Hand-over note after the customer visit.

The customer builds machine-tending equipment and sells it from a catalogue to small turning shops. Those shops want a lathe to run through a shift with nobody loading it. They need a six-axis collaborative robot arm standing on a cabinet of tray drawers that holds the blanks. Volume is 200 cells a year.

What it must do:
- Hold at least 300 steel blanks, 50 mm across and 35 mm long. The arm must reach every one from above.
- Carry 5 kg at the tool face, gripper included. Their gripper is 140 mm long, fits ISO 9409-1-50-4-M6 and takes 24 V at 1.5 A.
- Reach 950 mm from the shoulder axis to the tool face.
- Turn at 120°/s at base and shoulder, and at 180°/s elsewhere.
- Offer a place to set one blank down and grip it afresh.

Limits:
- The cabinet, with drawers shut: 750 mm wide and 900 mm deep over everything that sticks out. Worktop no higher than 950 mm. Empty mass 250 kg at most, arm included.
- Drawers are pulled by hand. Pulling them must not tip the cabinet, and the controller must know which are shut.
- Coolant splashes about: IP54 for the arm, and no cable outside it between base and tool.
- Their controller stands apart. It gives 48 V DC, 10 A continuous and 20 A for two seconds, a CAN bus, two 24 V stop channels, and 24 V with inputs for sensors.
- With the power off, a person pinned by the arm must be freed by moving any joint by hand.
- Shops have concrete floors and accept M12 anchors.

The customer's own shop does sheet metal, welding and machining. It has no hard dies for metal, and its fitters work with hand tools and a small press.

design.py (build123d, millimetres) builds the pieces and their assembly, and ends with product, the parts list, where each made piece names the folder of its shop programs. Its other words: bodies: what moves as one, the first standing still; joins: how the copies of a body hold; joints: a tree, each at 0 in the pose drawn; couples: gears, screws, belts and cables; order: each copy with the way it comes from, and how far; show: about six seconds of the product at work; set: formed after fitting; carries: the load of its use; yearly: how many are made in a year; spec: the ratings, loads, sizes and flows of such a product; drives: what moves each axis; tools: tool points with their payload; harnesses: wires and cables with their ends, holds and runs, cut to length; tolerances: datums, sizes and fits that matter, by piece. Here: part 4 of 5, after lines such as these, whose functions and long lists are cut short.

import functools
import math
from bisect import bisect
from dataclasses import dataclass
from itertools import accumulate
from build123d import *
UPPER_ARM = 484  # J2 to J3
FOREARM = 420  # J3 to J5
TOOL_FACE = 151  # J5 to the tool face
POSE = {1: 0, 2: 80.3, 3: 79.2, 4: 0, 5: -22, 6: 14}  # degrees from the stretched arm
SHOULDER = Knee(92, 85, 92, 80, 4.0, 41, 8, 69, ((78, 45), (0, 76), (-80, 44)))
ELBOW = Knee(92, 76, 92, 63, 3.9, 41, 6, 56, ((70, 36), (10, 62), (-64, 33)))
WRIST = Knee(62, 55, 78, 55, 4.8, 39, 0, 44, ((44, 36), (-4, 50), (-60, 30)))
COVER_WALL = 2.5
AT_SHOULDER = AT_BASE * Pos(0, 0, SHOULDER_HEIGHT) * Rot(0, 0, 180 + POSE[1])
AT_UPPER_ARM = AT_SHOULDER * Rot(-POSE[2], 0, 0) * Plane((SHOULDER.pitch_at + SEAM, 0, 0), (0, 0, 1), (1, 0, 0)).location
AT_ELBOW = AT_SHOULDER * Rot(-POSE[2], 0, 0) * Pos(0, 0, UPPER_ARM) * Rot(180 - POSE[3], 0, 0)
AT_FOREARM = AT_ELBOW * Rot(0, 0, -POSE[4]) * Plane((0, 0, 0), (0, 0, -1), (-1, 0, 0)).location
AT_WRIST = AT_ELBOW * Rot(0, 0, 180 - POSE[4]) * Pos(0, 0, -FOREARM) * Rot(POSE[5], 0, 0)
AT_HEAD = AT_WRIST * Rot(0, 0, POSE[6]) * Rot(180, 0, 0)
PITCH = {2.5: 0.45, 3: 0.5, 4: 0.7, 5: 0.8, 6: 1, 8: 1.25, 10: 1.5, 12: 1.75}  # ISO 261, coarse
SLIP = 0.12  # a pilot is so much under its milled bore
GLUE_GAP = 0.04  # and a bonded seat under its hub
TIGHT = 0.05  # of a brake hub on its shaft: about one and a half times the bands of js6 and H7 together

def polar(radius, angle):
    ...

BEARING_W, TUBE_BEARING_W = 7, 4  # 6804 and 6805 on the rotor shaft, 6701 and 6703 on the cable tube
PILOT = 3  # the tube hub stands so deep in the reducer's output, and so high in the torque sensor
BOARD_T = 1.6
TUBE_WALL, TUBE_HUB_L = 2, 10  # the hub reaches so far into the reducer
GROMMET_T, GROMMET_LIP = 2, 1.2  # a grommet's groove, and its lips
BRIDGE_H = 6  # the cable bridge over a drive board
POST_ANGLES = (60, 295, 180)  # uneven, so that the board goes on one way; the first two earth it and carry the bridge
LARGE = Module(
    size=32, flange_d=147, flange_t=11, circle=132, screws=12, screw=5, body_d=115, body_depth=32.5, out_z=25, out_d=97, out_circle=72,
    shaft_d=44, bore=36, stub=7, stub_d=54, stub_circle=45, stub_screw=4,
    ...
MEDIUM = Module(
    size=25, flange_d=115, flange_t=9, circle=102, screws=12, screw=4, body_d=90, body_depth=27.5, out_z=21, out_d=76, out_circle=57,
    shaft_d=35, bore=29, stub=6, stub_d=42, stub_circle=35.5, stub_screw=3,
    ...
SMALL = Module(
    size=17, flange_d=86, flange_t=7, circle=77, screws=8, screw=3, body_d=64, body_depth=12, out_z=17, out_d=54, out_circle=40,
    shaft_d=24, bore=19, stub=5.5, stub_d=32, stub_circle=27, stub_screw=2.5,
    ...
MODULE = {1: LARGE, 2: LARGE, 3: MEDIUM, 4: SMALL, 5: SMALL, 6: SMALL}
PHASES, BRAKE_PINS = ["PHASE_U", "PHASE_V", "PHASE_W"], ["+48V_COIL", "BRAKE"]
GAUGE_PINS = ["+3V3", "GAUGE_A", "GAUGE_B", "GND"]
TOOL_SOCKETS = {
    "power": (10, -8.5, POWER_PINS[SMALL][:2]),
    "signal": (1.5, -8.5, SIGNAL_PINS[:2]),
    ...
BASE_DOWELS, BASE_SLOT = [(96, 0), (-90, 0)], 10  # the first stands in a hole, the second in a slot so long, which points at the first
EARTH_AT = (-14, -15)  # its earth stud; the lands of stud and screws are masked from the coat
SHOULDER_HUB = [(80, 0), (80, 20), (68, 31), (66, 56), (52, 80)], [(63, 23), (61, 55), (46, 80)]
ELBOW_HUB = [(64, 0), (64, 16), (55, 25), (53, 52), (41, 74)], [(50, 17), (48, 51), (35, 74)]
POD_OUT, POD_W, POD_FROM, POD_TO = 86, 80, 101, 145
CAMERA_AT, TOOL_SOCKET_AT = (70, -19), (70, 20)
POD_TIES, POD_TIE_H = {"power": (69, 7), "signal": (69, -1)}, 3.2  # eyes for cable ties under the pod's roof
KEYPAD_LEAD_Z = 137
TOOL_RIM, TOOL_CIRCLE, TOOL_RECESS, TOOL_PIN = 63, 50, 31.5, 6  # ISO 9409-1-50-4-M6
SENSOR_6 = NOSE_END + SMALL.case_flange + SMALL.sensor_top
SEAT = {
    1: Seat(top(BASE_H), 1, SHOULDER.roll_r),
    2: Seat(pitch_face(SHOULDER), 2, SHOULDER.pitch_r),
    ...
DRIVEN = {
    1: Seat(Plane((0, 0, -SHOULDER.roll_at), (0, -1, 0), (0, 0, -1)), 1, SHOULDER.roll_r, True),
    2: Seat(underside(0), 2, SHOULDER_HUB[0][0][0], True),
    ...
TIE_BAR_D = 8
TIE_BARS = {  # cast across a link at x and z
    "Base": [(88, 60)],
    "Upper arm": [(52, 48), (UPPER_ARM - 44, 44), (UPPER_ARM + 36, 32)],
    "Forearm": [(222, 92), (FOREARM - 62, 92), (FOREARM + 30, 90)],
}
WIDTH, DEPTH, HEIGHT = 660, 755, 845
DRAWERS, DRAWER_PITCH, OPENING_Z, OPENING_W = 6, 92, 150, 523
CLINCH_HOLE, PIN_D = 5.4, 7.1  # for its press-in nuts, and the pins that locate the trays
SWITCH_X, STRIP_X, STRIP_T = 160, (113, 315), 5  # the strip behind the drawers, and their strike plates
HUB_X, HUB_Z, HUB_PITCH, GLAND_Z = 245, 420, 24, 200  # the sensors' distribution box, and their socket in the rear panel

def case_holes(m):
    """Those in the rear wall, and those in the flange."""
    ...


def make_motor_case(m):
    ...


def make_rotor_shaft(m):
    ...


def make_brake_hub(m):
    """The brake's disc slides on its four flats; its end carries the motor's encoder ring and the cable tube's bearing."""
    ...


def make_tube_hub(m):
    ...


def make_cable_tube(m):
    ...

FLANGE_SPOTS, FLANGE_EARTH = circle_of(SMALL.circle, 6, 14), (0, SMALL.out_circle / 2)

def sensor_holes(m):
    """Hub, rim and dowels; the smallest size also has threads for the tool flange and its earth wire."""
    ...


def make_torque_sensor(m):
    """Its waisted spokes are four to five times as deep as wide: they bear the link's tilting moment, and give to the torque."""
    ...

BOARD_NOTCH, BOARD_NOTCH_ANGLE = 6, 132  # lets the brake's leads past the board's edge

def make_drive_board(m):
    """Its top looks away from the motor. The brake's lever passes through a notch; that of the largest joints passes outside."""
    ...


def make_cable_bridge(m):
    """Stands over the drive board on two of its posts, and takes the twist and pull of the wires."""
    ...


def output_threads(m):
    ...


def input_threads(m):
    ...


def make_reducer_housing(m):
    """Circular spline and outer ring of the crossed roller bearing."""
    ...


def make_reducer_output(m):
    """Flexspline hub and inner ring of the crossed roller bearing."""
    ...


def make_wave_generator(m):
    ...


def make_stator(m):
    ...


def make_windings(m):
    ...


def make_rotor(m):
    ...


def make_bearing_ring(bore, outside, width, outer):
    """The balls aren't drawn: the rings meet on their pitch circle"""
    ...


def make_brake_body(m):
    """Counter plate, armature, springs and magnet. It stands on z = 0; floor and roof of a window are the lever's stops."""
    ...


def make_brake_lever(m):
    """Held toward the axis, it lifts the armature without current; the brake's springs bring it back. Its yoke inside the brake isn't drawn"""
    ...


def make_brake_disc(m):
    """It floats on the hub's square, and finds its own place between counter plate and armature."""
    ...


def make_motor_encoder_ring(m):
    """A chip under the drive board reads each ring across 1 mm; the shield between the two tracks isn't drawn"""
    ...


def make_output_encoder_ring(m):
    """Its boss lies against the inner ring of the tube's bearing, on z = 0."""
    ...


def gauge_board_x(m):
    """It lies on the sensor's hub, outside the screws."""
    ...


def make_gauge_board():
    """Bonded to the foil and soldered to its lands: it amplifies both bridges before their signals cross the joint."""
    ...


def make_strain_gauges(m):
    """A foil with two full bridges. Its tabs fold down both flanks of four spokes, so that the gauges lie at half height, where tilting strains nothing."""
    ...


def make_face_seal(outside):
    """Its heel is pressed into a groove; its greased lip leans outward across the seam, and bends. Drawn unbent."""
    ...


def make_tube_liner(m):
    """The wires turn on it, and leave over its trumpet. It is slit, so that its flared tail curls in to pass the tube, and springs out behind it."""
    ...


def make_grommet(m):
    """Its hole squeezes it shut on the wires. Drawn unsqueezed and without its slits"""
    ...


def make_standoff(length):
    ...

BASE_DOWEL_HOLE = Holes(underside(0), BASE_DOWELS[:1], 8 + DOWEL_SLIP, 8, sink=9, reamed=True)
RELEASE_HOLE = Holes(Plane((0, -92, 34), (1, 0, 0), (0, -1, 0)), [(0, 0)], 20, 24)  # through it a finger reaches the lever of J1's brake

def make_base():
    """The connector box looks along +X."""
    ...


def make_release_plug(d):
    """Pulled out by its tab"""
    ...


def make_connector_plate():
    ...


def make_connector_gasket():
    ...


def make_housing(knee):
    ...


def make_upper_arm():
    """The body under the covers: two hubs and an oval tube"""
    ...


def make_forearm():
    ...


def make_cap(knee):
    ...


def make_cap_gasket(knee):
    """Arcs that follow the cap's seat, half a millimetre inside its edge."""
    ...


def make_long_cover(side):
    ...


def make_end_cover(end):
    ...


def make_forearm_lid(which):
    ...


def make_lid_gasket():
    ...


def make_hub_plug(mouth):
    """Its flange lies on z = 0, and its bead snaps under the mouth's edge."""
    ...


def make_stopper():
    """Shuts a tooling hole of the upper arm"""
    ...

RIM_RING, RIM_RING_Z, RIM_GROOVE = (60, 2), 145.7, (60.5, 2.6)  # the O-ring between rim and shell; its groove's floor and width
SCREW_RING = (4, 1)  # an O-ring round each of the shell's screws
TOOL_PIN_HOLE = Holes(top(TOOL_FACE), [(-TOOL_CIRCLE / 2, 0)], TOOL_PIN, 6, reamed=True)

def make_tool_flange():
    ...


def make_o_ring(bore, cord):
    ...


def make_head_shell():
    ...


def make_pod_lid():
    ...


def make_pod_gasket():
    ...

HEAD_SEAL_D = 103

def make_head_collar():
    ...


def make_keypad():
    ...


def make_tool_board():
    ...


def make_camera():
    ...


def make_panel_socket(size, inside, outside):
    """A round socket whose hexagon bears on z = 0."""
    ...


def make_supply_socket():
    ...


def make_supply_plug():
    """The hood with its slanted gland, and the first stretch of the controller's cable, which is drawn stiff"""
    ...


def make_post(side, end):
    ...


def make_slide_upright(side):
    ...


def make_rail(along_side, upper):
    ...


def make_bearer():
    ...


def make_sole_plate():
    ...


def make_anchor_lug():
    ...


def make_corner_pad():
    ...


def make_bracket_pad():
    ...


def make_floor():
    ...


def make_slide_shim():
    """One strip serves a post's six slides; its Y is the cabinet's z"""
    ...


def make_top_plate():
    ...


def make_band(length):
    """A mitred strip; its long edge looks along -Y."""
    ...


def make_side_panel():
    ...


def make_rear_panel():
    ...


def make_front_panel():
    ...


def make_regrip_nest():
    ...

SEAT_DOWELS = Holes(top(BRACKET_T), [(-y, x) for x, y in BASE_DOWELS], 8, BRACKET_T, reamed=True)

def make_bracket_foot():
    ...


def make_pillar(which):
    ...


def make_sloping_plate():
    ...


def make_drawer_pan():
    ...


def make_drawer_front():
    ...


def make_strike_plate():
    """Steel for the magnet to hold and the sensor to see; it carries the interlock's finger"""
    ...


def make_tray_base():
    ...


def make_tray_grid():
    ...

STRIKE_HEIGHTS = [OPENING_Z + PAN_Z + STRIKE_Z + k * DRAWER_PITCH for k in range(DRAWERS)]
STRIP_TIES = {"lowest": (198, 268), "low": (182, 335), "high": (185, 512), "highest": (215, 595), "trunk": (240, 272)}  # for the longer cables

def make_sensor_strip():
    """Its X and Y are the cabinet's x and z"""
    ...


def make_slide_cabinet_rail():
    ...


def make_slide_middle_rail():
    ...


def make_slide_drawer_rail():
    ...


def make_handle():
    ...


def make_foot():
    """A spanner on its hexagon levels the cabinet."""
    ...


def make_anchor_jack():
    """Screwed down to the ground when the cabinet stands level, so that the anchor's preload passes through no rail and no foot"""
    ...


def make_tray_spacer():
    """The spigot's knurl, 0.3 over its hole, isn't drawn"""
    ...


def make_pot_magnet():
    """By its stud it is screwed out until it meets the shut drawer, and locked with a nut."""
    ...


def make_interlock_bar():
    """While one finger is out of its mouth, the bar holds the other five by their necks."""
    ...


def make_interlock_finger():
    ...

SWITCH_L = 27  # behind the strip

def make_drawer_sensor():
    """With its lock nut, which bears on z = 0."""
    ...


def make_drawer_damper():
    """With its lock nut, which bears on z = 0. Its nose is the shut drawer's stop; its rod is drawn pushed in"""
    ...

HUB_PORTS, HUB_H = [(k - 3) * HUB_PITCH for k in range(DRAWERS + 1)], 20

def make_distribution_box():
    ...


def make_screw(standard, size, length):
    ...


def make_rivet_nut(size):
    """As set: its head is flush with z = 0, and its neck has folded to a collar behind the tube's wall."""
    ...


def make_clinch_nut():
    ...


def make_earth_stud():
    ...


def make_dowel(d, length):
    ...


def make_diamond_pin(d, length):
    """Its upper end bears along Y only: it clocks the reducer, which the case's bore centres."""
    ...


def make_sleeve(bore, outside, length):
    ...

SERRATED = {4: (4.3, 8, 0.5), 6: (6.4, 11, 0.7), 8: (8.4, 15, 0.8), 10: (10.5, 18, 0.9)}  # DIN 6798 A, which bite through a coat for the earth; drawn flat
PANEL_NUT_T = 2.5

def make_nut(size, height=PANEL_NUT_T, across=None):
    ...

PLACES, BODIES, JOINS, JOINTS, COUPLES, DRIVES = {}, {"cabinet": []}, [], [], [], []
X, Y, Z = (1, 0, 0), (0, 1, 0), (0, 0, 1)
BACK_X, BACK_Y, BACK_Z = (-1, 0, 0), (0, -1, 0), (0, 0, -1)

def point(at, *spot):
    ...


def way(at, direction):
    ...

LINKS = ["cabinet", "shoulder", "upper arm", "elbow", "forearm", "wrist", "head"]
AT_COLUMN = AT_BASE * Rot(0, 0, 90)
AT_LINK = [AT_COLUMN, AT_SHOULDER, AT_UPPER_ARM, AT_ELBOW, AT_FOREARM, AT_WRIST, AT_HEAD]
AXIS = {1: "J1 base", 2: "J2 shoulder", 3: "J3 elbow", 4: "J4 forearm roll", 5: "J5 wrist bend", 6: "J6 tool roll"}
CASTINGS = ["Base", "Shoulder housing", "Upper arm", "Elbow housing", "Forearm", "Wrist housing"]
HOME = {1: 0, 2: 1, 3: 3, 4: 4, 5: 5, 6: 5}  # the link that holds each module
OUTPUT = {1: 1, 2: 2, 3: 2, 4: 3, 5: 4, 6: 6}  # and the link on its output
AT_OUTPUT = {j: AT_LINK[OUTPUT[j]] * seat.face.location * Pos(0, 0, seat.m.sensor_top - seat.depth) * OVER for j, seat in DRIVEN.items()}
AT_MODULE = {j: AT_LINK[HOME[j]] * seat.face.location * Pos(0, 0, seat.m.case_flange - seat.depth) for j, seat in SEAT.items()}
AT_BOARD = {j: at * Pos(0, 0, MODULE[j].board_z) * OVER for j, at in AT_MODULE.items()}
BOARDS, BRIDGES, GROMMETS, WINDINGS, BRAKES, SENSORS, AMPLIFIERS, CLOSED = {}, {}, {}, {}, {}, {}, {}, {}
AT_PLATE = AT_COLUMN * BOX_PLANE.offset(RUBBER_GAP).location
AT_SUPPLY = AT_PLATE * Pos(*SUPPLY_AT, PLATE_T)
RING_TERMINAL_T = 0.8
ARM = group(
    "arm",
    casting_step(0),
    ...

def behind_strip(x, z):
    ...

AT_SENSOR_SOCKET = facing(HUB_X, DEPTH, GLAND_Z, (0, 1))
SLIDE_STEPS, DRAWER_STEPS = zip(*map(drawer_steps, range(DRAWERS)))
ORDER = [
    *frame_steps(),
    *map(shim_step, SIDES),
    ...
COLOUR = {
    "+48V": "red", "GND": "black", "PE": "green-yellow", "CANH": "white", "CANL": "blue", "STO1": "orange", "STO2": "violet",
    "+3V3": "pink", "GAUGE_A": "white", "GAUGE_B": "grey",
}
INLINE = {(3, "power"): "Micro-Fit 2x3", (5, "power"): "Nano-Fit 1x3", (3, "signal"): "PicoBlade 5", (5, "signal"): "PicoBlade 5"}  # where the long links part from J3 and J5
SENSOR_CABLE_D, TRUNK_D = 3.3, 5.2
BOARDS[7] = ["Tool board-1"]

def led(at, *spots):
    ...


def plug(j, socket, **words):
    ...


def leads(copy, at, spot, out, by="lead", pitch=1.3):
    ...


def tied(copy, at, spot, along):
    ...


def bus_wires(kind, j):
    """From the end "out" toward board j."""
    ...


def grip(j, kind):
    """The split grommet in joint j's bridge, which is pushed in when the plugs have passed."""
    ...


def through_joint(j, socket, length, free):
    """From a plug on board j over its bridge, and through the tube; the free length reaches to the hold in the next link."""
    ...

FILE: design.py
def bus(kind):
    """The power's or the signals' stretches, from the base's socket to the tool board."""
    power = kind == "power"
    side, into, onward = 1 if power else -1, f"{kind} in", f"{kind} out"

    def cut(for_power, for_signal):
        return for_power if power else for_signal

    def socket(j, name, **words):
        return plug(j, name, keyed="by their lengths", **words)

    def ties(casting, across, **words):
        """The wires cross each bar at a slant, and zigzag from one to the next."""
        at, lift = AT_LINK[CASTINGS.index(casting)], TIE_BAR_D / 2 + cut(2.8, 1.6)
        return {f"tie {k}": {**tied(f"{casting}-1", at, (x, across, z + lift), (0.7, 0.7 * slant, 0)), **words} for k, slant, (x, z) in zip((1, 2), (1, -1), TIE_BARS[casting])}

    def far_tie(j):
        """Beyond joint j, the wires lie along the last bar of the link that it drives."""
        casting = CASTINGS[OUTPUT[j]]
        (x, z), (out, up) = TIE_BARS[casting][-1], polar(TIE_BAR_D / 2 + cut(2.3, 1.5), cut(120, 60))
        return {"tie": {**tied(f"{casting}-1", AT_LINK[OUTPUT[j]], (x + out, 3 * side, z + up), Y), "after": CLOSED[j]}}

    def bridge_tie(j, arm, after):
        """The wires from the next joint cross an arm of joint j's bridge at a slant."""
        at = AT_BOARD[j] * Rot(0, 0, POST_ANGLES[arm])
        return {"tie": {**tied(BRIDGES[j][0], at, (cut(26, 19), 0, BOARD_T + BRIDGE_H + GROMMET_T + cut(2.1, 1.3)), (-0.7, -0.7 if arm else 0.7, 0)), "after": after}}

    def inline(j, spot, out, mate, **words):
        at = AT_LINK[j - 1]
        return {"body": LINKS[j - 1], "by": INLINE[j, kind], "at": point(at, *spot), "out": way(at, out), "row": way(at, Y), "mates": f"{kind.title()} {mate}", "after": CLOSED[j], **words}

    def stretch(name, j, after, ends, holds, via, *branches, cover=None):
        cover = cut(cover, "twisted")
        return {"name": f"{kind.title()} {name}", "after": after, "ends": ends, "holds": holds, "runs": [{"via": via, "cover": cover} if cover else via, *branches], "wires": bus_wires(kind, j)}

    elbow_pair, wrist_pair = (UPPER_ARM - 2, 9 * side - 15, 52), (FOREARM - 12, -8 - 8 * side, 96)
    pod_tie = {**tied("Head shell-1", AT_HEAD, (*POD_TIES[kind], POD_TO - COVER_WALL - POD_TIE_H - 1.3), X), "after": "@head shell"}
    stretches = [
        stretch(
            "to J1", 1, "@connector", {"out": leads("Supply socket-1", AT_SUPPLY, (-3 * side, 0, -9), BACK_Z, pitch=1.8), "in": socket(1, into, after="Joint seal 32-1")}, ties("Base", -6 * side),
            ["out", 38, "tie 1", cut(140, 150), *led(AT_COLUMN, (68, 6 - 6 * side, 46), (50, -14 - 8 * side, 12), (cut(16, -4), -28 - 4 * side, cut(5, 12))), "in"],
        ),
        stretch(
            "through J1", 2, BRIDGES[1][0], {"out": socket(1, onward), "in": socket(2, into, after="Joint seal 32-2")}, grip(1, kind) | bridge_tie(2, 0, "Joint seal 32-2"),
            [
                "out", *through_joint(1, onward, cut(50, 39), cut(230, 228)), *led(AT_SHOULDER, (-14, -3 * side, -68), (-34, -4 - 3 * side, -50)), "tie",
                cut(58, 42), *led(AT_BOARD[2], *cut([(-10, 24, 18), (-6, 30, 30)], [(-9, 25, 17)])), "in",
            ],
        ),
        stretch(
            "through J2", 3, BRIDGES[2][0], {"out": socket(2, onward), "in": inline(3, elbow_pair, BACK_X, "through J3.out")}, grip(2, kind) | ties("Upper arm", 8 * side - 8, after=CLOSED[2]),
            ["out", *through_joint(2, onward, cut(50, 39), 227), point(AT_UPPER_ARM, 18, 5 * side - 12, 44), "tie 1", 394, point(AT_UPPER_ARM, UPPER_ARM / 2, 8 + 8 * side, 48), "tie 2", cut(38, 45), "in"], cover="braid",
        ),
        stretch(
            "through J3", 3, BRIDGES[3][0], {"out": inline(3, elbow_pair, X, "through J2.in"), "in": socket(3, into)}, grip(3, kind) | far_tie(3),
            [
                "in", *through_joint(3, into, cut(50, 45), cut(194, 205)), *led(AT_UPPER_ARM, (UPPER_ARM + 5, 10, 24), (UPPER_ARM + 24 - 2 * side, 20, 36)), "tie",
                cut(42, 50), point(AT_UPPER_ARM, UPPER_ARM + 30 - 2 * side, 4 * side - 16, 46), "out",
            ],
        ),
        stretch(
            "through J4", 4, BRIDGES[4][0], {"out": socket(3, onward, after="Joint seal 25-1", fitted_in_place=power), "in": socket(4, into)}, grip(4, kind) | bridge_tie(3, 1, "Joint seal 25-1"),
            [
                "in", *through_joint(4, into, cut(39, 33), 215), *led(AT_ELBOW, (2, 3 * side - 8, -67), (-12, 3 * side - 24, -57), (-28, 3 * side - 14, -41), (-29, 3 * side + 4, -29)), "tie",
                cut(58, 40), *led(AT_BOARD[3], *cut([(-10, -26, 18), (-6, -31, 30)], [(-9, -23, 17)])), "out",
            ],
        ),
        stretch(
            "in the forearm", 5, BRIDGES[4][0], {"out": socket(4, onward), "in": inline(5, wrist_pair, BACK_X, "through J5.out")}, ties("Forearm", -7 * side, after="Joint seal 17-1"),
            ["out", 120, point(AT_FOREARM, cut(204, 198), -18 - 4 * side, cut(50, 22)), "tie 1", 144, "tie 2", cut(47, 55), "in"], cover="braid",
        ),
        stretch(
            "through J5", 5, BRIDGES[5][0], {"out": inline(5, wrist_pair, X, "in the forearm.in", fitted_in_place=power), "in": socket(5, into)}, grip(5, kind) | far_tie(5),
            [
                "in", *through_joint(5, into, cut(39, 33), cut(153, 164)), *led(AT_FOREARM, (FOREARM + 3, 8, 86), (FOREARM + 19 - 2 * side, 18, 94)), "tie",
                cut(42, 56), point(AT_FOREARM, FOREARM + 21, -13, 97), "out",
            ],
        ),
        stretch(
            "to J6", 6, BRIDGES[6][0], {"out": socket(5, onward, after="Joint seal 17-2"), "in": socket(6, into)}, {},
            ["out", cut(78, 76), *led(AT_WRIST, *cut([(-41, 22, -11), (-24, 24, -25)], [(-35, 17, -2), (-26, 17, -28)])), "in"],
        ),
        stretch(
            "through J6", 7, BRIDGES[6][0], {"out": socket(6, onward), "in": socket(7, kind, after="@head shell", fitted_in_place=power)}, grip(6, kind) | {"tie": pod_tie},
            [
                "out", *through_joint(6, onward, cut(36, 32), cut(166, 165)), *led(AT_HEAD, (12, 1.5 * side, 139), (44, 1.4 * side, 138.5)), "tie",
                cut(46, 44), point(AT_HEAD, cut(81, 78), 5 + 4 * side, 124), "in",
            ],
        ),
    ]
    if power:
        first, last = stretches[0], stretches[-1]
        first["ends"]["earth"] = earth_ring(1, Y)
        first["runs"].append(["earth", 41, "tie 1"])
        last["ends"]["earth"] = {"on": "Earth screw M3x6-1", "by": "ring M3", "at": point(AT_HEAD, *FLANGE_EARTH, SENSOR_6), "out": way(AT_HEAD, (*polar(1, -60), 0)), "row": way(AT_HEAD, Z), "after": "Earth screw M3x6-1"}
        last["runs"].append(["tie", 97, *led(AT_HEAD, (77, 10, 137), (68, 13, 136), (46, 2, 136)), "earth"])
    return stretches


def earth_ring(layer, out):
    at = AT_PLATE * Pos(*EARTH_AT, -SERRATED[4][2] - layer * RING_TERMINAL_T)
    return {"on": "Earth stud-1", "by": "ring M4", "at": point(at, 0, 0, 0), "out": way(at, out), "row": way(at, BACK_Z)}


def gauge_leads(j):
    """Their insulation is etched, so that the dab before the plug holds."""
    m, at = MODULE[j], AT_OUTPUT[j] * Pos(0, 0, MODULE[j].sensor_top)
    to_bridge, free = {LARGE: (50, 178), MEDIUM: (50, 154), SMALL: (36, 113)}[m]
    dab = {"by": "glue", "on": SENSORS[j][0], "at": point(at, gauge_board_x(m) + 12, 0, 2.6), "along": way(at, X), "after": CLOSED[j]}
    return {
        "name": f"J{j} gauges", "after": BRIDGES[j][0], "holds": grip(j, "gauge") | {"dab": dab},
        "ends": {"drive": plug(j, "gauge", keyed="by their lengths"), "amplifiers": {"board": AMPLIFIERS[j][0], "ref": "J1", "after": CLOSED[j]}},
        "runs": [["drive", *through_joint(j, "gauge", to_bridge, free), point(at, -8, 0, 3), "dab", 7, "amplifiers"]],
        "wires": [[net, f"amplifiers.{pin}", f"drive.{pin}", f"AWG30 PTFE flex {COLOUR[net]}", 0.02] for pin, net in enumerate(GAUGE_PINS, 1)],
    }


def module_leads(j):
    m, (to_motor, to_brake) = MODULE[j], {LARGE: (38, 50), MEDIUM: (36, 55), SMALL: (31, 45)}[MODULE[j]]
    size, amps = {LARGE: ("AWG18", 8.9), MEDIUM: ("AWG18", 4), SMALL: ("AWG22", 2)}[m]
    notch = AT_BOARD[j] * Rot(0, 0, BOARD_NOTCH_ANGLE)
    return [
        {
            "name": f"J{j} motor", "after": BOARDS[j][0],
            "ends": {"coils": leads(WINDINGS[j][0], AT_MODULE[j], (m.lead_r, 0, m.stack_low - m.coil), BACK_Z, pitch=m.lead_hole / 4), "pads": plug(j, "motor", out=way(AT_MODULE[j], Z))},
            "runs": [["coils", to_motor, "pads"]],
            "wires": [[net, f"coils.{pin}", f"pads.{pin}", f"{size} PTFE {colour}", amps] for pin, (net, colour) in enumerate(zip(PHASES, ("red", "white", "black")), 1)],
        },
        {
            "name": f"J{j} brake", "after": BOARDS[j][0],
            "ends": {"coil": leads(BRAKES[j][0], notch, (m.brake_d / 2, 0, -11), X, pitch=1), "plug": plug(j, "brake")},
            "runs": [["coil", to_brake, *led(notch, (m.board_d / 2 - 1.5, 0, 0), (m.board_d / 2 - 1.5, 0, 12)), "plug"]],
            "wires": [[net, f"coil.{pin}", f"plug.{pin}", "AWG26 PTFE blue", 0.2] for pin, net in enumerate(BRAKE_PINS, 1)],
        },
        gauge_leads(j),
    ]


def head_lead(name, after, start, *run, **holds):
    (size, amps), colours = ("AWG26", 1.5) if name == "tool" else ("AWG28", 0.2), ("white", "brown", "green", "yellow", "grey", "pink", "blue", "red")  # DIN 47100
    return {
        "name": f"Head {name}", "after": after, "ends": {"unit": start, "plug": plug(7, name, fitted_in_place=name != "camera", keyed="by their lengths")},
        "holds": holds, "runs": [["unit", *run, "plug"]],
        "wires": [[net, f"unit.{pin}", f"plug.{pin}", f"{size} PTFE {colour}", amps if net in ("+24V", "GND") else 0.2] for pin, (net, colour) in enumerate(zip(TOOL_SOCKETS[name][2], colours), 1)],
    }


def round_flange(*angles):
    return led(AT_HEAD, *((*polar(46.3, angle), KEYPAD_LEAD_Z) for angle in angles))


def port(k, by, **words):
    return {"on": "Distribution box-1", "by": by, "at": point(behind_strip(HUB_X, HUB_Z), 0, HUB_PORTS[k], HUB_H), "out": Y, "row": X, **words}


def strip_tie(which, cable):
    return tied("Sensor strip-1", behind_strip(*STRIP_TIES[which]), (0, 0, cable / 2 + 0.3), Y)


def sensor_cable(k, *run, **holds):
    bow = [] if holds else [[(SWITCH_X + HUB_X) / 2, DEPTH - 18, (STRIKE_HEIGHTS[k] + HUB_Z + HUB_PORTS[k + 1]) / 2]]
    return {
        "name": f"Drawer sensor {k + 1}", "after": f"Drawer sensor-{k + 1}",
        "ends": {"sensor": leads(f"Drawer sensor-{k + 1}", behind_strip(SWITCH_X, STRIKE_HEIGHTS[k]), (0, 0, SWITCH_L), Z), "port": port(k + 1, "M8 3", keyed="numbered sleeves")},
        "holds": holds, "runs": [["sensor", *run, *bow, "port"]],
        "cables": [{"kind": "3x0.14 sensor cable", "d": SENSOR_CABLE_D, "from": "sensor", "to": "port", "amps": 0.02}],
    }


HARNESSES = [
    {
        "name": "Earth", "after": "Socket nut M20-1",
        "ends": {"pin": leads("Supply socket-1", AT_SUPPLY, (6, -6, -9), BACK_Z), "stud": earth_ring(0, X)},
        "runs": [["pin", 41, "stud"]],
        "wires": [["PE", "pin.1", "stud.1", "1 mm2 silicone green-yellow"]],
    },
    *bus("power"),
    *bus("signal"),
    *(harness for j in MODULE for harness in module_leads(j)),
    head_lead(
        "keypad", "Tool board-1", leads("Teaching keypad-1", AT_HEAD, (-50.9, 0, KEYPAD_LEAD_Z), X, pitch=0.9),
        78, *round_flange(195, 220, 245), "dab", 117, *round_flange(295, 320, 345), *led(AT_HEAD, (60, -6, 138), (73, -6, 122)),
        dab={"by": "glue", "on": "Head shell-1", "at": point(AT_HEAD, 0, -46.7, KEYPAD_LEAD_Z), "along": way(AT_HEAD, X)},
    ),
    head_lead("camera", "Camera-1", leads("Camera-1", AT_HEAD, (*CAMERA_AT, POD_TO - COVER_WALL - 8), BACK_Z, pitch=0.9), 30, point(AT_HEAD, 74, -18, 118)),
    head_lead("tool", "Socket nut M8-1", leads("Tool socket-1", AT_HEAD, (*TOOL_SOCKET_AT, POD_TO - 7), BACK_Z, "solder", 1), 35, point(AT_HEAD, 76, 21, 118)),
    sensor_cable(0, 118, "tie", 147, tie=strip_tie("lowest", SENSOR_CABLE_D)),
    sensor_cable(1, 90, "tie", 130, tie=strip_tie("low", SENSOR_CABLE_D)),
    sensor_cable(2, 130),
    sensor_cable(3, 125),
    sensor_cable(4, 88, "tie", 130, tie=strip_tie("high", SENSOR_CABLE_D)),
    sensor_cable(5, 110, "tie", 143, tie=strip_tie("highest", SENSOR_CABLE_D)),
    {
        "name": "Sensor trunk", "after": f"Drawer sensor-{DRAWERS}",
        "ends": {"port": port(0, "M12 8", exit=BACK_Z), "socket": leads("Sensor socket-1", AT_SENSOR_SOCKET, (0, 0, -12), BACK_Z)},
        "holds": {"tie": strip_tie("trunk", TRUNK_D)}, "runs": [["port", 90, "tie", 145, "socket"]],
        "cables": [{"kind": "8x0.14 sensor cable", "d": TRUNK_D, "from": "port", "to": "socket", "amps": 0.12}],
    },
]


# ================================================================ materials, finishes and bought units
CAST, BAR, HARD, SHEET = "aluminium A356", "aluminium 6061-T6", "aluminium 7075-T6", "aluminium 5052-H32"
STEEL, TOUGH, NYLON, BLEND = "mild steel S235", "steel C45", "PA12", "PC-ABS"
ARM_GREY, GREY, DARK, YELLOW = "#cfcfcf paint", "#a4a4a4 paint", "#4e4e4e paint", "#d2c21c paint"
REDUCER = {
    32: "strain wave reducer, high-torque hollow unit 32 (SHG series) with crossed roller bearing and output pilot, 100 to 1, 178 N m, bore 36, tilting moment 580 N m",
    25: "strain wave reducer, hollow unit 25 with crossed roller bearing and output pilot, 100 to 1, 67 N m, bore 29, tilting moment 258 N m",
    17: "strain wave reducer, short hollow unit 17 with crossed roller bearing and output pilot, 100 to 1, 24 N m, bore 19, tilting moment 124 N m",
}
MOTOR = {32: "frameless torque motor 110 x 15, bore 72, 3.1 N m, 48 V", 25: "frameless torque motor 85 x 13, bore 51, 1.4 N m, 48 V", 17: "frameless torque motor 60 x 10, bore 33, 0.5 N m, 48 V"}
BRAKE = {
    32: "spring-applied hollow brake 2.5 N m with hand release, 48 V 8 W, 70 x 17",
    25: "spring-applied hollow brake 1.2 N m with hand release, 48 V 7 W, 62 x 17",
    17: "spring-applied hollow brake 0.4 N m with hand release, 48 V 5 W, 46 x 12",
}
SLIDE = "ball-bearing drawer slide 45 x 650, full extension, hold-out detent 20 N, 40 kg"
INTERLOCK = "anti-tilt interlock for six drawers at a pitch of 92, bar with fingers"
SUPPLY = "heavy-duty connector, 8 pins and earth, 16 A, with hood and controller cable"


def made(folder, material, finish):
    return {"folder": folder, "material": material, "finish": finish}


def female(holes):
    return [{"male": False, "d": holes.d, "pitch": PITCH[holes.d], "from": point(at, 0, 0, 0), "to": point(at, 0, 0, -holes.depth)} for at in holes.places()]


def male(size, pitch, end, start=0):
    return [{"male": True, "d": size, "pitch": pitch, "from": [0, 0, start], "to": [0, 0, end]}]


def nut(size, pitch):
    return [{"male": False, "d": size, "pitch": pitch, "from": [0, 0, 0], "to": [0, 0, PANEL_NUT_T]}]


def fit(band, d, z, at=Location(), ra=0.8):
    """A round face, by its diameter and a height on it."""
    return {"at": point(at, 0, d / 2, z), "size": band, "ra": ra}


def level(r, z):
    return {"at": [0, r, z], "place": 0.05}


def pinned(holes, position=0.03):
    return [{"at": point(at, 0, 0, -2), "size": "H7", "position": position} for at in holes.places()]


def held_to(*features, datums=()):
    return {"general": "ISO 2768-mK", "features": list(features)} | ({"datums": [[0, r, z] for r, z in datums]} if datums else {})


def module_tolerances(m):
    """The seats that centre motor, wave generator and encoder rings, and the lengths that set the rings' gaps."""
    return {
        f"Rotor shaft {m.size}": held_to(
            fit("H7", m.stub_d, m.input_z + 1), fit("js6", m.rotor_bore - GLUE_GAP, m.rotor_top - 5), fit("js6", m.tail_d, m.bearing_z + BEARING_W / 2), fit("js6", m.hub_bore + TIGHT, m.bearing_z - 5),
            level(m.tail_d / 2 + 0.5, m.bearing_z + BEARING_W), datums=[(m.tube_d / 2 + 1.5, m.input_z), (m.stub_d / 2, m.input_z + 1)],
        ),
        f"Motor case {m.size}": held_to(
            fit("H7", m.body_d, -m.body_depth / 2), fit("H7", m.stator_d, m.stack_low + 5), fit("H7", m.bearing_d, m.bearing_z + 2), fit("js7", m.case_d - SLIP, -m.case_flange - 4),
            level(m.bearing_d / 2 + 1, m.back_z), *pinned(case_holes(m)[1][-1]), datums=[(m.flange_d / 2 - 1, 0), (m.body_d / 2, -m.body_depth / 2)],
        ),
        f"Tube hub {m.size}": held_to(fit("h6", m.pilot_d, m.out_z), fit("H7", m.tube_d - 1, m.out_z - 5), level(m.tube_d / 2 + 0.5, m.out_z - TUBE_HUB_L), datums=[(m.pilot_d / 2 - 1, m.out_z - PILOT), (m.pilot_d / 2, m.out_z)]),
        f"Cable tube {m.size}": held_to(
            fit("js7", m.tube_d - 1, m.out_z - 5), fit("js6", m.journal_d, m.hub_end + 2), fit("js7", m.journal_d, m.hub_end - 2),
            level(m.tube_d / 2 - 0.5, m.hub_end + TUBE_BEARING_W), datums=[(m.tube_d / 2 - 0.25, m.out_z - TUBE_HUB_L), (m.tube_d / 2 - 0.5, m.out_z - 5)],
        ),
        f"Torque sensor {m.size}": held_to(fit("H7", m.pilot_d, m.out_z + 2), fit("js7", m.sensor_d - SLIP, m.out_z + 2), *pinned(sensor_holes(m)[2]), datums=[(m.out_d / 2 - 1, m.out_z), (m.pilot_d / 2, m.out_z + 2)]),
        f"Brake hub {'small' if m is SMALL else 'large'}": held_to(fit("H7", m.hub_bore, -5), fit("js7", m.ring_bore, m.hub_end - m.bearing_z + 1), level(m.ring_bore / 2 + 0.4, m.ring_z - m.bearing_z), datums=[(m.hub_bore / 2 + 1, 0), (m.hub_bore / 2, -5)]),
    }


def seat_fits(seat):
    d, z = (seat.mouth_d, -seat.depth / 2) if seat.driven else (seat.m.case_d, -seat.depth - 3)
    return [fit("H8", d, z, seat.face.location, 1.6), *pinned(seat.holes[1], 0.06)]


TOLERANCES = module_tolerances(LARGE) | module_tolerances(MEDIUM) | module_tolerances(SMALL)
for link, casting in enumerate(CASTINGS):
    ends = [SEAT[j] for j in MODULE if HOME[j] == link] + [DRIVEN[j] for j in MODULE if OUTPUT[j] == link]
    TOLERANCES[casting] = held_to(*(feature for seat in ends for feature in seat_fits(seat)))
TOLERANCES["Tool flange"] = held_to(*seat_fits(DRIVEN[6]), fit("H7", TOOL_RECESS, TOOL_FACE - 3), fit("js7", TOOL_RIM, TOOL_FACE - 3), *pinned(TOOL_PIN_HOLE))
TOLERANCES["Base"]["features"] += [*pinned(BASE_DOWEL_HOLE, 0.2), {"at": [BASE_DOWELS[1][0] - BASE_SLOT / 2, 0, 4], "size": "H9", "position": 0.2}]
TOLERANCES["Sloping plate"] = held_to(*pinned(SEAT_DOWELS, 0.4))


def placed(piece, shape):
    return [at * shape for at in PLACES[piece]]


def pose(*angles):
    """A move to these angles of J1 to J6, counted from the stretched arm."""
    return {AXIS[j]: round(angle - POSE[j], 1) for j, angle in enumerate(angles, 1)}


if __name__ == "__main__":
    assembly = Compound(children=[
        *placed("Base", make_base()),  # Base
        *placed("Shoulder housing", make_housing(SHOULDER)),  # Shoulder housing
        *placed("Shoulder cap", make_cap(SHOULDER)),  # Shoulder cap
        *placed("Shoulder gasket", make_cap_gasket(SHOULDER)),  # Shoulder gasket
        *placed("Elbow housing", make_housing(ELBOW)),  # Elbow housing
        *placed("Elbow cap", make_cap(ELBOW)),  # Elbow cap
        *placed("Elbow gasket", make_cap_gasket(ELBOW)),  # Elbow gasket
        *placed("Wrist housing", make_housing(WRIST)),  # Wrist housing
        *placed("Wrist cap", make_cap(WRIST)),  # Wrist cap
        *placed("Wrist gasket", make_cap_gasket(WRIST)),  # Wrist gasket
        *placed("Lid gasket", make_lid_gasket()),  # Lid gasket
        *placed("Pod gasket", make_pod_gasket()),  # Pod gasket
        *placed("Connector gasket", make_connector_gasket()),  # Connector gasket
        *placed("Shoulder hub plug", make_hub_plug(2 * SHOULDER_HUB[1][-1][0])),  # Shoulder hub plug
        *placed("Elbow hub plug", make_hub_plug(2 * ELBOW_HUB[1][-1][0])),  # Elbow hub plug
        *placed("Stopper", make_stopper()),  # Stopper
        *placed("Release plug", make_release_plug(RELEASE_HOLE.d)),  # Release plug
        *placed("Wide release plug", make_release_plug(26)),  # Wide release plug
        *placed("Upper arm", make_upper_arm()),  # Upper arm
        *placed("Forearm", make_forearm()),  # Forearm
        *placed("Upper long cover", make_long_cover(1)),  # Upper long cover
        *placed("Lower long cover", make_long_cover(-1)),  # Lower long cover
        *placed("Shoulder end cover", make_end_cover(0)),  # Shoulder end cover
        *placed("Elbow end cover", make_end_cover(1)),  # Elbow end cover
        *placed("Upper forearm lid", make_forearm_lid("Upper")),  # Upper forearm lid
        *placed("Lower forearm lid", make_forearm_lid("Lower")),  # Lower forearm lid
        *placed("Connector plate", make_connector_plate()),  # Connector plate
        *placed("Tool flange", make_tool_flange()),  # Tool flange
        *placed("Head shell", make_head_shell()),  # Head shell
        *placed("Pod lid", make_pod_lid()),  # Pod lid
        *placed("Head collar", make_head_collar()),  # Head collar
        *placed("Tool board", make_tool_board()),  # Tool board
        *placed("Gauge board", make_gauge_board()),  # Gauge board
        *placed("O-ring 60x2", make_o_ring(*RIM_RING)),  # O-ring 60x2
        *placed("O-ring 4x1", make_o_ring(*SCREW_RING)),  # O-ring 4x1
        *placed("Motor case 32", make_motor_case(LARGE)),  # Motor case 32
        *placed("Rotor shaft 32", make_rotor_shaft(LARGE)),  # Rotor shaft 32
        *placed("Torque sensor 32", make_torque_sensor(LARGE)),  # Torque sensor 32
        *placed("Tube hub 32", make_tube_hub(LARGE)),  # Tube hub 32
        *placed("Cable tube 32", make_cable_tube(LARGE)),  # Cable tube 32
        *placed("Tube liner 32", make_tube_liner(LARGE)),  # Tube liner 32
        *placed("Reducer housing 32", make_reducer_housing(LARGE)),  # Reducer housing 32
        *placed("Reducer output 32", make_reducer_output(LARGE)),  # Reducer output 32

        *placed("Wave generator 32", make_wave_generator(LARGE)),  # Wave generator 32
        *placed("Motor stator 32", make_stator(LARGE)),  # Motor stator 32
        *placed("Motor windings 32", make_windings(LARGE)),  # Motor windings 32
        *placed("Motor rotor 32", make_rotor(LARGE)),  # Motor rotor 32
        *placed("Brake 32", make_brake_body(LARGE)),  # Brake 32
        *placed("Brake disc 32", make_brake_disc(LARGE)),  # Brake disc 32
        *placed("Brake lever 32", make_brake_lever(LARGE)),  # Brake lever 32
        *placed("Strain gauges 32", make_strain_gauges(LARGE)),  # Strain gauges 32
        *placed("Joint seal 32", make_face_seal(SEAT[1].seal_d)),  # Joint seal 32
        *placed("Motor case 25", make_motor_case(MEDIUM)),  # Motor case 25
        *placed("Rotor shaft 25", make_rotor_shaft(MEDIUM)),  # Rotor shaft 25
        *placed("Torque sensor 25", make_torque_sensor(MEDIUM)),  # Torque sensor 25
        *placed("Tube hub 25", make_tube_hub(MEDIUM)),  # Tube hub 25
        *placed("Cable tube 25", make_cable_tube(MEDIUM)),  # Cable tube 25
        *placed("Tube liner 25", make_tube_liner(MEDIUM)),  # Tube liner 25
        *placed("Reducer housing 25", make_reducer_housing(MEDIUM)),  # Reducer housing 25
        *placed("Reducer output 25", make_reducer_output(MEDIUM)),  # Reducer output 25
        *placed("Wave generator 25", make_wave_generator(MEDIUM)),  # Wave generator 25
        *placed("Motor stator 25", make_stator(MEDIUM)),  # Motor stator 25
        *placed("Motor windings 25", make_windings(MEDIUM)),  # Motor windings 25
        *placed("Motor rotor 25", make_rotor(MEDIUM)),  # Motor rotor 25
        *placed("Brake 25", make_brake_body(MEDIUM)),  # Brake 25
        *placed("Brake disc 25", make_brake_disc(MEDIUM)),  # Brake disc 25
        *placed("Brake lever 25", make_brake_lever(MEDIUM)),  # Brake lever 25
        *placed("Strain gauges 25", make_strain_gauges(MEDIUM)),  # Strain gauges 25
        *placed("Joint seal 25", make_face_seal(SEAT[3].seal_d)),  # Joint seal 25
        *placed("Motor case 17", make_motor_case(SMALL)),  # Motor case 17
        *placed("Rotor shaft 17", make_rotor_shaft(SMALL)),  # Rotor shaft 17
        *placed("Torque sensor 17", make_torque_sensor(SMALL)),  # Torque sensor 17
        *placed("Tube hub 17", make_tube_hub(SMALL)),  # Tube hub 17
        *placed("Cable tube 17", make_cable_tube(SMALL)),  # Cable tube 17
        *placed("Tube liner 17", make_tube_liner(SMALL)),  # Tube liner 17
        *placed("Reducer housing 17", make_reducer_housing(SMALL)),  # Reducer housing 17
        *placed("Reducer output 17", make_reducer_output(SMALL)),  # Reducer output 17
        *placed("Wave generator 17", make_wave_generator(SMALL)),  # Wave generator 17
        *placed("Motor stator 17", make_stator(SMALL)),  # Motor stator 17
        *placed("Motor windings 17", make_windings(SMALL)),  # Motor windings 17
        *placed("Motor rotor 17", make_rotor(SMALL)),  # Motor rotor 17
        *placed("Brake 17", make_brake_body(SMALL)),  # Brake 17
        *placed("Brake disc 17", make_brake_disc(SMALL)),  # Brake disc 17
        *placed("Brake lever 17", make_brake_lever(SMALL)),  # Brake lever 17
        *placed("Strain gauges 17", make_strain_gauges(SMALL)),  # Strain gauges 17
        *placed("Joint seal 17", make_face_seal(SEAT[4].seal_d)),  # Joint seal 17
        *placed("Drive board large", make_drive_board(LARGE)),  # Drive board large
        *placed("Cable bridge large", make_cable_bridge(LARGE)),  # Cable bridge large
        *placed("Brake hub large", make_brake_hub(LARGE)),  # Brake hub large
        *placed("Bearing inner ring large", make_bearing_ring(LARGE.tail_d, LARGE.bearing_d, BEARING_W, outer=False)),  # Bearing inner ring large
        *placed("Bearing outer ring large", make_bearing_ring(LARGE.tail_d, LARGE.bearing_d, BEARING_W, outer=True)),  # Bearing outer ring large
        *placed("Tube bearing inner ring large", make_bearing_ring(LARGE.journal_d, LARGE.hub_bore, TUBE_BEARING_W, outer=False)),  # Tube bearing inner ring large
        *placed("Tube bearing outer ring large", make_bearing_ring(LARGE.journal_d, LARGE.hub_bore, TUBE_BEARING_W, outer=True)),  # Tube bearing outer ring large
        *placed("Motor encoder ring large", make_motor_encoder_ring(LARGE)),  # Motor encoder ring large
        *placed("Output encoder ring large", make_output_encoder_ring(LARGE)),  # Output encoder ring large
        *placed("Grommet large", make_grommet(LARGE)),  # Grommet large
        *placed("Drive board small", make_drive_board(SMALL)),  # Drive board small
        *placed("Cable bridge small", make_cable_bridge(SMALL)),  # Cable bridge small
        *placed("Brake hub small", make_brake_hub(SMALL)),  # Brake hub small
        *placed("Bearing inner ring small", make_bearing_ring(SMALL.tail_d, SMALL.bearing_d, BEARING_W, outer=False)),  # Bearing inner ring small
        *placed("Bearing outer ring small", make_bearing_ring(SMALL.tail_d, SMALL.bearing_d, BEARING_W, outer=True)),  # Bearing outer ring small
        *placed("Tube bearing inner ring small", make_bearing_ring(SMALL.journal_d, SMALL.hub_bore, TUBE_BEARING_W, outer=False)),  # Tube bearing inner ring small
        *placed("Tube bearing outer ring small", make_bearing_ring(SMALL.journal_d, SMALL.hub_bore, TUBE_BEARING_W, outer=True)),  # Tube bearing outer ring small
        *placed("Motor encoder ring small", make_motor_encoder_ring(SMALL)),  # Motor encoder ring small
        *placed("Output encoder ring small", make_output_encoder_ring(SMALL)),  # Output encoder ring small
        *placed("Grommet small", make_grommet(SMALL)),  # Grommet small
        *placed("Head seal", make_face_seal(HEAD_SEAL_D)),  # Head seal
        *placed("Teaching keypad", make_keypad()),  # Teaching keypad
        *placed("Camera", make_camera()),  # Camera
        *placed("Tool socket", make_panel_socket(8, 7, 5)),  # Tool socket
        *placed("Socket nut M8", make_nut(8)),  # Socket nut M8
        *placed("Sensor socket", make_panel_socket(12, 12, 12)),  # Sensor socket
        *placed("Socket nut M12", make_nut(12)),  # Socket nut M12
        *placed("Supply socket", make_supply_socket()),  # Supply socket
        *placed("Supply plug", make_supply_plug()),  # Supply plug
        *placed("Standoff M3x25", make_standoff(25)),  # Standoff M3x25
        *placed("Standoff M3x20", make_standoff(20)),  # Standoff M3x20
        *placed("Standoff M3x6", make_standoff(BRIDGE_H)),  # Standoff M3x6
        *placed("Front left post", make_post(-1, -1)),  # Front left post
        *placed("Rear left post", make_post(-1, 1)),  # Rear left post
        *placed("Slide upright left", make_slide_upright(-1)),  # Slide upright left
        *placed("Front right post", make_post(1, -1)),  # Front right post
        *placed("Rear right post", make_post(1, 1)),  # Rear right post
        *placed("Slide upright right", make_slide_upright(1)),  # Slide upright right
        *placed("Lower side rail", make_rail(along_side=True, upper=False)),  # Lower side rail
        *placed("Lower cross rail", make_rail(along_side=False, upper=False)),  # Lower cross rail
        *placed("Upper side rail", make_rail(along_side=True, upper=True)),  # Upper side rail
        *placed("Upper cross rail", make_rail(along_side=False, upper=True)),  # Upper cross rail
        *placed("Bearer", make_bearer()),  # Bearer
        *placed("Sole plate", make_sole_plate()),  # Sole plate
        *placed("Anchor lug", make_anchor_lug()),  # Anchor lug
        *placed("Corner pad", make_corner_pad()),  # Corner pad
        *placed("Bracket pad", make_bracket_pad()),  # Bracket pad
        *placed("Bracket foot", make_bracket_foot()),  # Bracket foot
        *placed("Sloping plate", make_sloping_plate()),  # Sloping plate
        *placed("Front pillar", make_pillar("Front")),  # Front pillar
        *placed("Rear pillar", make_pillar("Rear")),  # Rear pillar
        *placed("Floor", make_floor()),  # Floor
        *placed("Side panel", make_side_panel()),  # Side panel
        *placed("Front panel", make_front_panel()),  # Front panel
        *placed("Rear panel", make_rear_panel()),  # Rear panel
        *placed("Side band", make_band(DEPTH)),  # Side band
        *placed("Cross band", make_band(WIDTH)),  # Cross band
        *placed("Regrip nest", make_regrip_nest()),  # Regrip nest
        *placed("Top plate", make_top_plate()),  # Top plate
        *placed("Drawer pan", make_drawer_pan()),  # Drawer pan
        *placed("Drawer front", make_drawer_front()),  # Drawer front
        *placed("Tray base", make_tray_base()),  # Tray base
        *placed("Tray grid", make_tray_grid()),  # Tray grid
        *placed("Strike plate", make_strike_plate()),  # Strike plate
        *placed("Sensor strip", make_sensor_strip()),  # Sensor strip
        *placed("Slide shim", make_slide_shim()),  # Slide shim
        *placed("Slide cabinet rail", make_slide_cabinet_rail()),  # Slide cabinet rail
        *placed("Slide middle rail", make_slide_middle_rail()),  # Slide middle rail
        *placed("Slide drawer rail", make_slide_drawer_rail()),  # Slide drawer rail
        *placed("Handle", make_handle()),  # Handle
        *placed("Foot", make_foot()),  # Foot
        *placed("Anchor jack", make_anchor_jack()),  # Anchor jack
        *placed("Tray spacer", make_tray_spacer()),  # Tray spacer
        *placed("Pot magnet", make_pot_magnet()),  # Pot magnet
        *placed("Drawer sensor", make_drawer_sensor()),  # Drawer sensor
        *placed("Drawer damper", make_drawer_damper()),  # Drawer damper
        *placed("Distribution box", make_distribution_box()),  # Distribution box
        *placed("Dowel 4x10", make_dowel(4, 10)),  # Dowel 4x10
        *placed("Diamond pin 4x12", make_diamond_pin(4, 12)),  # Diamond pin 4x12
        *placed("Dowel 8x16", make_dowel(8, 16)),  # Dowel 8x16
        *placed("Serrated washer M4", make_sleeve(*SERRATED[4])),  # Serrated washer M4
        *placed("Serrated washer M6", make_sleeve(*SERRATED[6])),  # Serrated washer M6
        *placed("Serrated washer M8", make_sleeve(*SERRATED[8])),  # Serrated washer M8
        *placed("Serrated washer M10", make_sleeve(*SERRATED[10])),  # Serrated washer M10
        *placed("Washer M10", make_sleeve(10.5, 20, 2)),  # Washer M10
        *placed("Nut M5", make_nut(5, 4.7)),  # Nut M5
        *placed("Nut M4, thread lock", make_nut(4, 3.2, 7)),  # Nut M4, thread lock
        *placed("Clinch nut M4", make_clinch_nut()),  # Clinch nut M4
        *placed("Tray pin", make_sleeve(4, PIN_D, 8)),  # Tray pin
        *placed("Earth stud", make_earth_stud()),  # Earth stud
        *placed("Socket nut M20", make_nut(20, across=24)),  # Socket nut M20
        *placed("Rivet nut M4", make_rivet_nut(4)),  # Rivet nut M4
        *placed("Rivet nut M6", make_rivet_nut(6)),  # Rivet nut M6
        *placed("Interlock bar", make_interlock_bar()),  # Interlock bar
        *placed("Interlock finger", make_interlock_finger()),  # Interlock finger
        *placed("Button screw M4x12, thread lock", make_screw("ISO7380", 4, 12)),  # Button screw M4x12, thread lock
        *placed("Button screw M4x8, thread lock", make_screw("ISO7380", 4, 8)),  # Button screw M4x8, thread lock
        *placed("Button screw M5x12, thread lock", make_screw("ISO7380", 5, 12)),  # Button screw M5x12, thread lock
        *placed("Button screw M6x16, thread lock", make_screw("ISO7380", 6, 16)),  # Button screw M6x16, thread lock
        *placed("Cap screw M10x40, thread lock", make_screw("ISO4762", 10, 40)),  # Cap screw M10x40, thread lock
        *placed("Cap screw M2.5x16, thread lock", make_screw("ISO4762", 2.5, 16)),  # Cap screw M2.5x16, thread lock
        *placed("Cap screw M3x10, thread lock", make_screw("ISO4762", 3, 10)),  # Cap screw M3x10, thread lock
        *placed("Cap screw M3x12, thread lock", make_screw("ISO4762", 3, 12)),  # Cap screw M3x12, thread lock
        *placed("Cap screw M3x14, thread lock", make_screw("ISO4762", 3, 14)),  # Cap screw M3x14, thread lock
        *placed("Cap screw M3x16, thread lock", make_screw("ISO4762", 3, 16)),  # Cap screw M3x16, thread lock
        *placed("Cap screw M3x20, thread lock", make_screw("ISO4762", 3, 20)),  # Cap screw M3x20, thread lock
        *placed("Cap screw M3x6, thread lock", make_screw("ISO4762", 3, 6)),  # Cap screw M3x6, thread lock
        *placed("Cap screw M4x12, thread lock", make_screw("ISO4762", 4, 12)),  # Cap screw M4x12, thread lock
        *placed("Cap screw M4x16, thread lock", make_screw("ISO4762", 4, 16)),  # Cap screw M4x16, thread lock
        *placed("Cap screw M4x20, thread lock", make_screw("ISO4762", 4, 20)),  # Cap screw M4x20, thread lock
        *placed("Cap screw M5x16, thread lock", make_screw("ISO4762", 5, 16)),  # Cap screw M5x16, thread lock
        *placed("Cap screw M5x20, thread lock", make_screw("ISO4762", 5, 20)),  # Cap screw M5x20, thread lock
        *placed("Cap screw M5x25, thread lock", make_screw("ISO4762", 5, 25)),  # Cap screw M5x25, thread lock
        *placed("Cap screw M8x22, thread lock", make_screw("ISO4762", 8, 22)),  # Cap screw M8x22, thread lock
        *placed("Countersunk screw M3x8, nylon patch", make_screw("ISO10642", 3, 8)),  # Countersunk screw M3x8, nylon patch
        *placed("Countersunk screw M4x20", make_screw("ISO10642", 4, 20)),  # Countersunk screw M4x20
        *placed("Countersunk screw M8x25, thread lock", make_screw("ISO10642", 8, 25)),  # Countersunk screw M8x25, thread lock
        *placed("Cover screw M3x8, nylon patch", make_screw("ISO4762", 3, 8)),  # Cover screw M3x8, nylon patch
        *placed("Earth screw M3x6", make_screw("ISO4762", 3, 6)),  # Earth screw M3x6
        *placed("Tapping screw 2.9x9.5", make_screw("TAPPING", 2.9, 9.5)),  # Tapping screw 2.9x9.5
    ])

product = {
    "name": "Six-axis collaborative robot arm on a six-drawer tray cabinet",
    "yearly": 200,
    "pieces": {
        "Base": made("base", CAST, ARM_GREY),
        "Shoulder housing": made("shoulder_housing", CAST, ARM_GREY),
        "Shoulder cap": made("shoulder_cap", BLEND, "#d2c21c plastic"),
        "Shoulder gasket": made("shoulder_gasket", "foam", "light grey rubber"),
        "Elbow housing": made("elbow_housing", CAST, ARM_GREY),
        "Elbow cap": made("elbow_cap", BLEND, "#d2c21c plastic"),
        "Elbow gasket": made("elbow_gasket", "foam", "light grey rubber"),
        "Wrist housing": made("wrist_housing", CAST, ARM_GREY),
        "Wrist cap": made("wrist_cap", BLEND, "#d2c21c plastic"),
        "Wrist gasket": made("wrist_gasket", "foam", "light grey rubber"),
        "Lid gasket": made("lid_gasket", "foam", "light grey rubber"),
        "Pod gasket": made("pod_gasket", "foam", "black rubber"),
        "Connector gasket": made("connector_gasket", "rubber NBR", "black rubber"),
        "Shoulder hub plug": {"bought": "blanking grommet for a hole of 92", "material": "rubber EPDM", "finish": "black rubber"},
        "Elbow hub plug": {"bought": "blanking grommet for a hole of 70", "material": "rubber EPDM", "finish": "black rubber"},
        "Stopper": {"bought": "tapered stopper 7.2 to 7.6", "material": "silicone", "finish": "black rubber"},
        "Release plug": {"bought": "tapered pull-tab plug 20.6 to 21.2", "material": "rubber NBR", "finish": "light grey rubber"},
        "Wide release plug": {"bought": "tapered pull-tab plug 26.6 to 27.2", "material": "rubber NBR", "finish": "light grey rubber"},
        "Upper arm": made("upper_arm", CAST, "aluminium"),
        "Forearm": made("forearm", CAST, ARM_GREY),
        "Upper long cover": made("upper_long_cover", BLEND, "#cfcfcf plastic"),
        "Lower long cover": made("lower_long_cover", BLEND, "#cfcfcf plastic"),
        "Shoulder end cover": made("shoulder_end_cover", BLEND, "#cfcfcf plastic"),
        "Elbow end cover": made("elbow_end_cover", BLEND, "#cfcfcf plastic"),
        "Upper forearm lid": made("upper_forearm_lid", NYLON, ARM_GREY),
        "Lower forearm lid": made("lower_forearm_lid", NYLON, ARM_GREY),
        "Connector plate": made("connector_plate", SHEET, DARK),
        "Tool flange": made("tool_flange", HARD, "dark grey anodised aluminium"),
        "Head shell": made("head_shell", NYLON, DARK),
        "Pod lid": made("pod_lid", NYLON, DARK),
        "Head collar": made("head_collar", NYLON, ARM_GREY),
        "Tool board": made("tool_board", "FR4", "green"),
        "Gauge board": made("gauge_board", "FR4", "green"),
        "O-ring 60x2": {"bought": "ORING 60x2", "material": "rubber NBR"},
        "O-ring 4x1": {"bought": "ORING 4x1", "material": "rubber NBR"},
        "Motor case 32": made("motor_case_32", BAR, "aluminium"),
        "Rotor shaft 32": made("rotor_shaft_32", HARD, "aluminium"),
        "Torque sensor 32": made("torque_sensor_32", HARD, "aluminium"),
        "Tube hub 32": made("tube_hub_32", BAR, "aluminium"),
        "Cable tube 32": made("cable_tube_32", BAR, "aluminium"),
        "Tube liner 32": {"bought": "PTFE tubing 15 x 0.5, slit, both ends flared, 132 long", "material": "PTFE", "finish": "white plastic"},
        "Reducer housing 32": {"bought": REDUCER[32], "material": "alloy steel", "finish": "grey steel", "grams": 3060},
        "Reducer output 32": {"bought": REDUCER[32], "material": "bearing steel", "finish": "bright steel", "grams": 900, "threads": female(output_threads(LARGE))},
        "Wave generator 32": {"bought": REDUCER[32], "material": "alloy steel", "finish": "bright steel", "grams": 400, "threads": female(input_threads(LARGE))},
        "Motor stator 32": {"bought": MOTOR[32], "material": "laminated silicon steel", "finish": "steel", "grams": 284},
        "Motor windings 32": {"bought": MOTOR[32], "material": "copper, potted", "finish": "copper", "grams": 279},
        "Motor rotor 32": {"bought": MOTOR[32], "material": "steel ring with neodymium magnets", "finish": "nickel", "grams": 203},
        "Brake 32": {"bought": BRAKE[32], "material": "steel", "finish": "blackened steel", "grams": 340},
        "Brake disc 32": {"bought": BRAKE[32], "material": "steel with friction lining", "finish": "steel", "grams": 18},
        "Brake lever 32": {"bought": BRAKE[32], "material": "spring steel", "finish": "zinc steel"},
        "Strain gauges 32": {"bought": "foil strain gauge bridge 350 ohm for torque sensor 32", "material": "polyimide", "finish": "#c07820 plastic", "grams": 1},
        "Joint seal 32": {"bought": "V-lip face seal NBR 156 x 5.2, greased", "material": "rubber NBR", "finish": "black rubber"},
        "Motor case 25": made("motor_case_25", BAR, "aluminium"),
        "Rotor shaft 25": made("rotor_shaft_25", HARD, "aluminium"),
        "Torque sensor 25": made("torque_sensor_25", HARD, "aluminium"),
        "Tube hub 25": made("tube_hub_25", BAR, "aluminium"),
        "Cable tube 25": made("cable_tube_25", BAR, "aluminium"),
        "Tube liner 25": {"bought": "PTFE tubing 15 x 0.5, slit, both ends flared, 120 long", "material": "PTFE", "finish": "white plastic"},
        "Reducer housing 25": {"bought": REDUCER[25], "material": "alloy steel", "finish": "grey steel", "grams": 1428},
        "Reducer output 25": {"bought": REDUCER[25], "material": "bearing steel", "finish": "bright steel", "grams": 420, "threads": female(output_threads(MEDIUM))},
        "Wave generator 25": {"bought": REDUCER[25], "material": "alloy steel", "finish": "bright steel", "grams": 190, "threads": female(input_threads(MEDIUM))},
        "Motor stator 25": {"bought": MOTOR[25], "material": "laminated silicon steel", "finish": "steel", "grams": 164},
        "Motor windings 25": {"bought": MOTOR[25], "material": "copper, potted", "finish": "copper", "grams": 168},
        "Motor rotor 25": {"bought": MOTOR[25], "material": "steel ring with neodymium magnets", "finish": "nickel", "grams": 120},
        "Brake 25": {"bought": BRAKE[25], "material": "steel", "finish": "blackened steel", "grams": 240},
        "Brake disc 25": {"bought": BRAKE[25], "material": "steel with friction lining", "finish": "steel", "grams": 12},
        "Brake lever 25": {"bought": BRAKE[25], "material": "spring steel", "finish": "zinc steel"},
        "Strain gauges 25": {"bought": "foil strain gauge bridge 350 ohm for torque sensor 25", "material": "polyimide", "finish": "#c07820 plastic", "grams": 1},
        "Joint seal 25": {"bought": "V-lip face seal NBR 124 x 5.2, greased", "material": "rubber NBR", "finish": "black rubber"},
        "Motor case 17": made("motor_case_17", BAR, "aluminium"),
        "Rotor shaft 17": made("rotor_shaft_17", HARD, "aluminium"),
        "Torque sensor 17": made("torque_sensor_17", HARD, "aluminium"),
        "Tube hub 17": made("tube_hub_17", BAR, "aluminium"),
        "Cable tube 17": made("cable_tube_17", BAR, "aluminium"),
        "Tube liner 17": {"bought": "PTFE tubing 10 x 0.5, slit, both ends flared, 91 long", "material": "PTFE", "finish": "white plastic"},
        "Reducer housing 17": {"bought": REDUCER[17], "material": "alloy steel", "finish": "grey steel", "grams": 400},
        "Reducer output 17": {"bought": REDUCER[17], "material": "bearing steel", "finish": "bright steel", "grams": 170, "threads": female(output_threads(SMALL))},
        "Wave generator 17": {"bought": REDUCER[17], "material": "alloy steel", "finish": "bright steel", "grams": 50, "threads": female(input_threads(SMALL))},
        "Motor stator 17": {"bought": MOTOR[17], "material": "laminated silicon steel", "finish": "steel", "grams": 68},
        "Motor windings 17": {"bought": MOTOR[17], "material": "copper, potted", "finish": "copper", "grams": 70},
        "Motor rotor 17": {"bought": MOTOR[17], "material": "steel ring with neodymium magnets", "finish": "nickel", "grams": 54},
        "Brake 17": {"bought": BRAKE[17], "material": "steel", "finish": "blackened steel", "grams": 90},
        "Brake disc 17": {"bought": BRAKE[17], "material": "steel with friction lining", "finish": "steel", "grams": 4},
        "Brake lever 17": {"bought": BRAKE[17], "material": "spring steel", "finish": "zinc steel"},
        "Strain gauges 17": {"bought": "foil strain gauge bridge 350 ohm for torque sensor 17", "material": "polyimide", "finish": "#c07820 plastic", "grams": 1},
        "Joint seal 17": {"bought": "V-lip face seal NBR 95 x 5.2, greased", "material": "rubber NBR", "finish": "black rubber"},
        "Drive board large": made("drive_board_large", "FR4", "green"),
        "Bearing inner ring large": {"bought": "deep groove ball bearing 6805, 25 x 37 x 7, 4.3 kN", "material": "bearing steel", "finish": "bright steel", "grams": 9},
        "Bearing outer ring large": {"bought": "deep groove ball bearing 6805, 25 x 37 x 7, 4.3 kN", "material": "bearing steel", "finish": "bright steel", "grams": 11},
        "Cable bridge large": made("cable_bridge_large", SHEET, "aluminium"),
        "Brake hub large": made("brake_hub_large", TOUGH, "bright steel"),
        "Tube bearing inner ring large": {"bought": "deep groove ball bearing 6703, 17 x 23 x 4, 1 kN", "material": "bearing steel", "finish": "bright steel", "grams": 2},
        "Tube bearing outer ring large": {"bought": "deep groove ball bearing 6703, 17 x 23 x 4, 1 kN", "material": "bearing steel", "finish": "bright steel", "grams": 2},
        "Motor encoder ring large": {"bought": "magnetic encoder ring 43, bore 26", "material": "steel with ferrite track", "finish": "blackened steel", "grams": 22},
        "Output encoder ring large": {"bought": "absolute magnetic encoder ring 32, bore 17", "material": "steel with ferrite track", "finish": "blackened steel", "grams": 10},
        "Grommet large": {"bought": "split cable grommet for a hole of 15, three ways", "material": "rubber EPDM", "finish": "black rubber"},
        "Drive board small": made("drive_board_small", "FR4", "green"),
        "Bearing inner ring small": {"bought": "deep groove ball bearing 6804, 20 x 32 x 7, 4 kN", "material": "bearing steel", "finish": "bright steel", "grams": 9},
        "Bearing outer ring small": {"bought": "deep groove ball bearing 6804, 20 x 32 x 7, 4 kN", "material": "bearing steel", "finish": "bright steel", "grams": 11},
        "Cable bridge small": made("cable_bridge_small", SHEET, "aluminium"),
        "Brake hub small": made("brake_hub_small", TOUGH, "bright steel"),
        "Tube bearing inner ring small": {"bought": "deep groove ball bearing 6701, 12 x 18 x 4, 0.9 kN", "material": "bearing steel", "finish": "bright steel", "grams": 1.5},
        "Tube bearing outer ring small": {"bought": "deep groove ball bearing 6701, 12 x 18 x 4, 0.9 kN", "material": "bearing steel", "finish": "bright steel", "grams": 1.5},
        "Motor encoder ring small": {"bought": "magnetic encoder ring 38, bore 21", "material": "steel with ferrite track", "finish": "blackened steel", "grams": 17},
        "Output encoder ring small": {"bought": "absolute magnetic encoder ring 27, bore 12", "material": "steel with ferrite track", "finish": "blackened steel", "grams": 8},
        "Grommet small": {"bought": "split cable grommet for a hole of 10, three ways", "material": "rubber EPDM", "finish": "black rubber"},
        "Head seal": {"bought": "V-lip face seal NBR 103 x 5.2, greased", "material": "rubber NBR", "finish": "black rubber"},
        "Teaching keypad": {"bought": "membrane keypad, two keys, self-adhesive", "material": "polyester", "finish": "#787878 plastic", "grams": 3},
        "Camera": {"bought": "serial camera module 14 x 14 with lens, 3.3 V 0.3 W", "material": "plastic", "finish": "black plastic", "grams": 4},
        "Tool socket": {"bought": "circular connector M8 A, 8 pins, panel socket, 30 V, 1.5 A", "material": "brass", "finish": "nickel", "grams": 5, "threads": male(8, 0.5, -7)},
        "Socket nut M8": {"bought": "panel nut M8 x 0.5", "material": "brass", "finish": "nickel", "threads": nut(8, 0.5)},
        "Sensor socket": {"bought": "circular connector M12 A, 8 pins, panel socket, 30 V, 2 A", "material": "brass", "finish": "nickel", "grams": 15, "threads": male(12, 1, -12)},
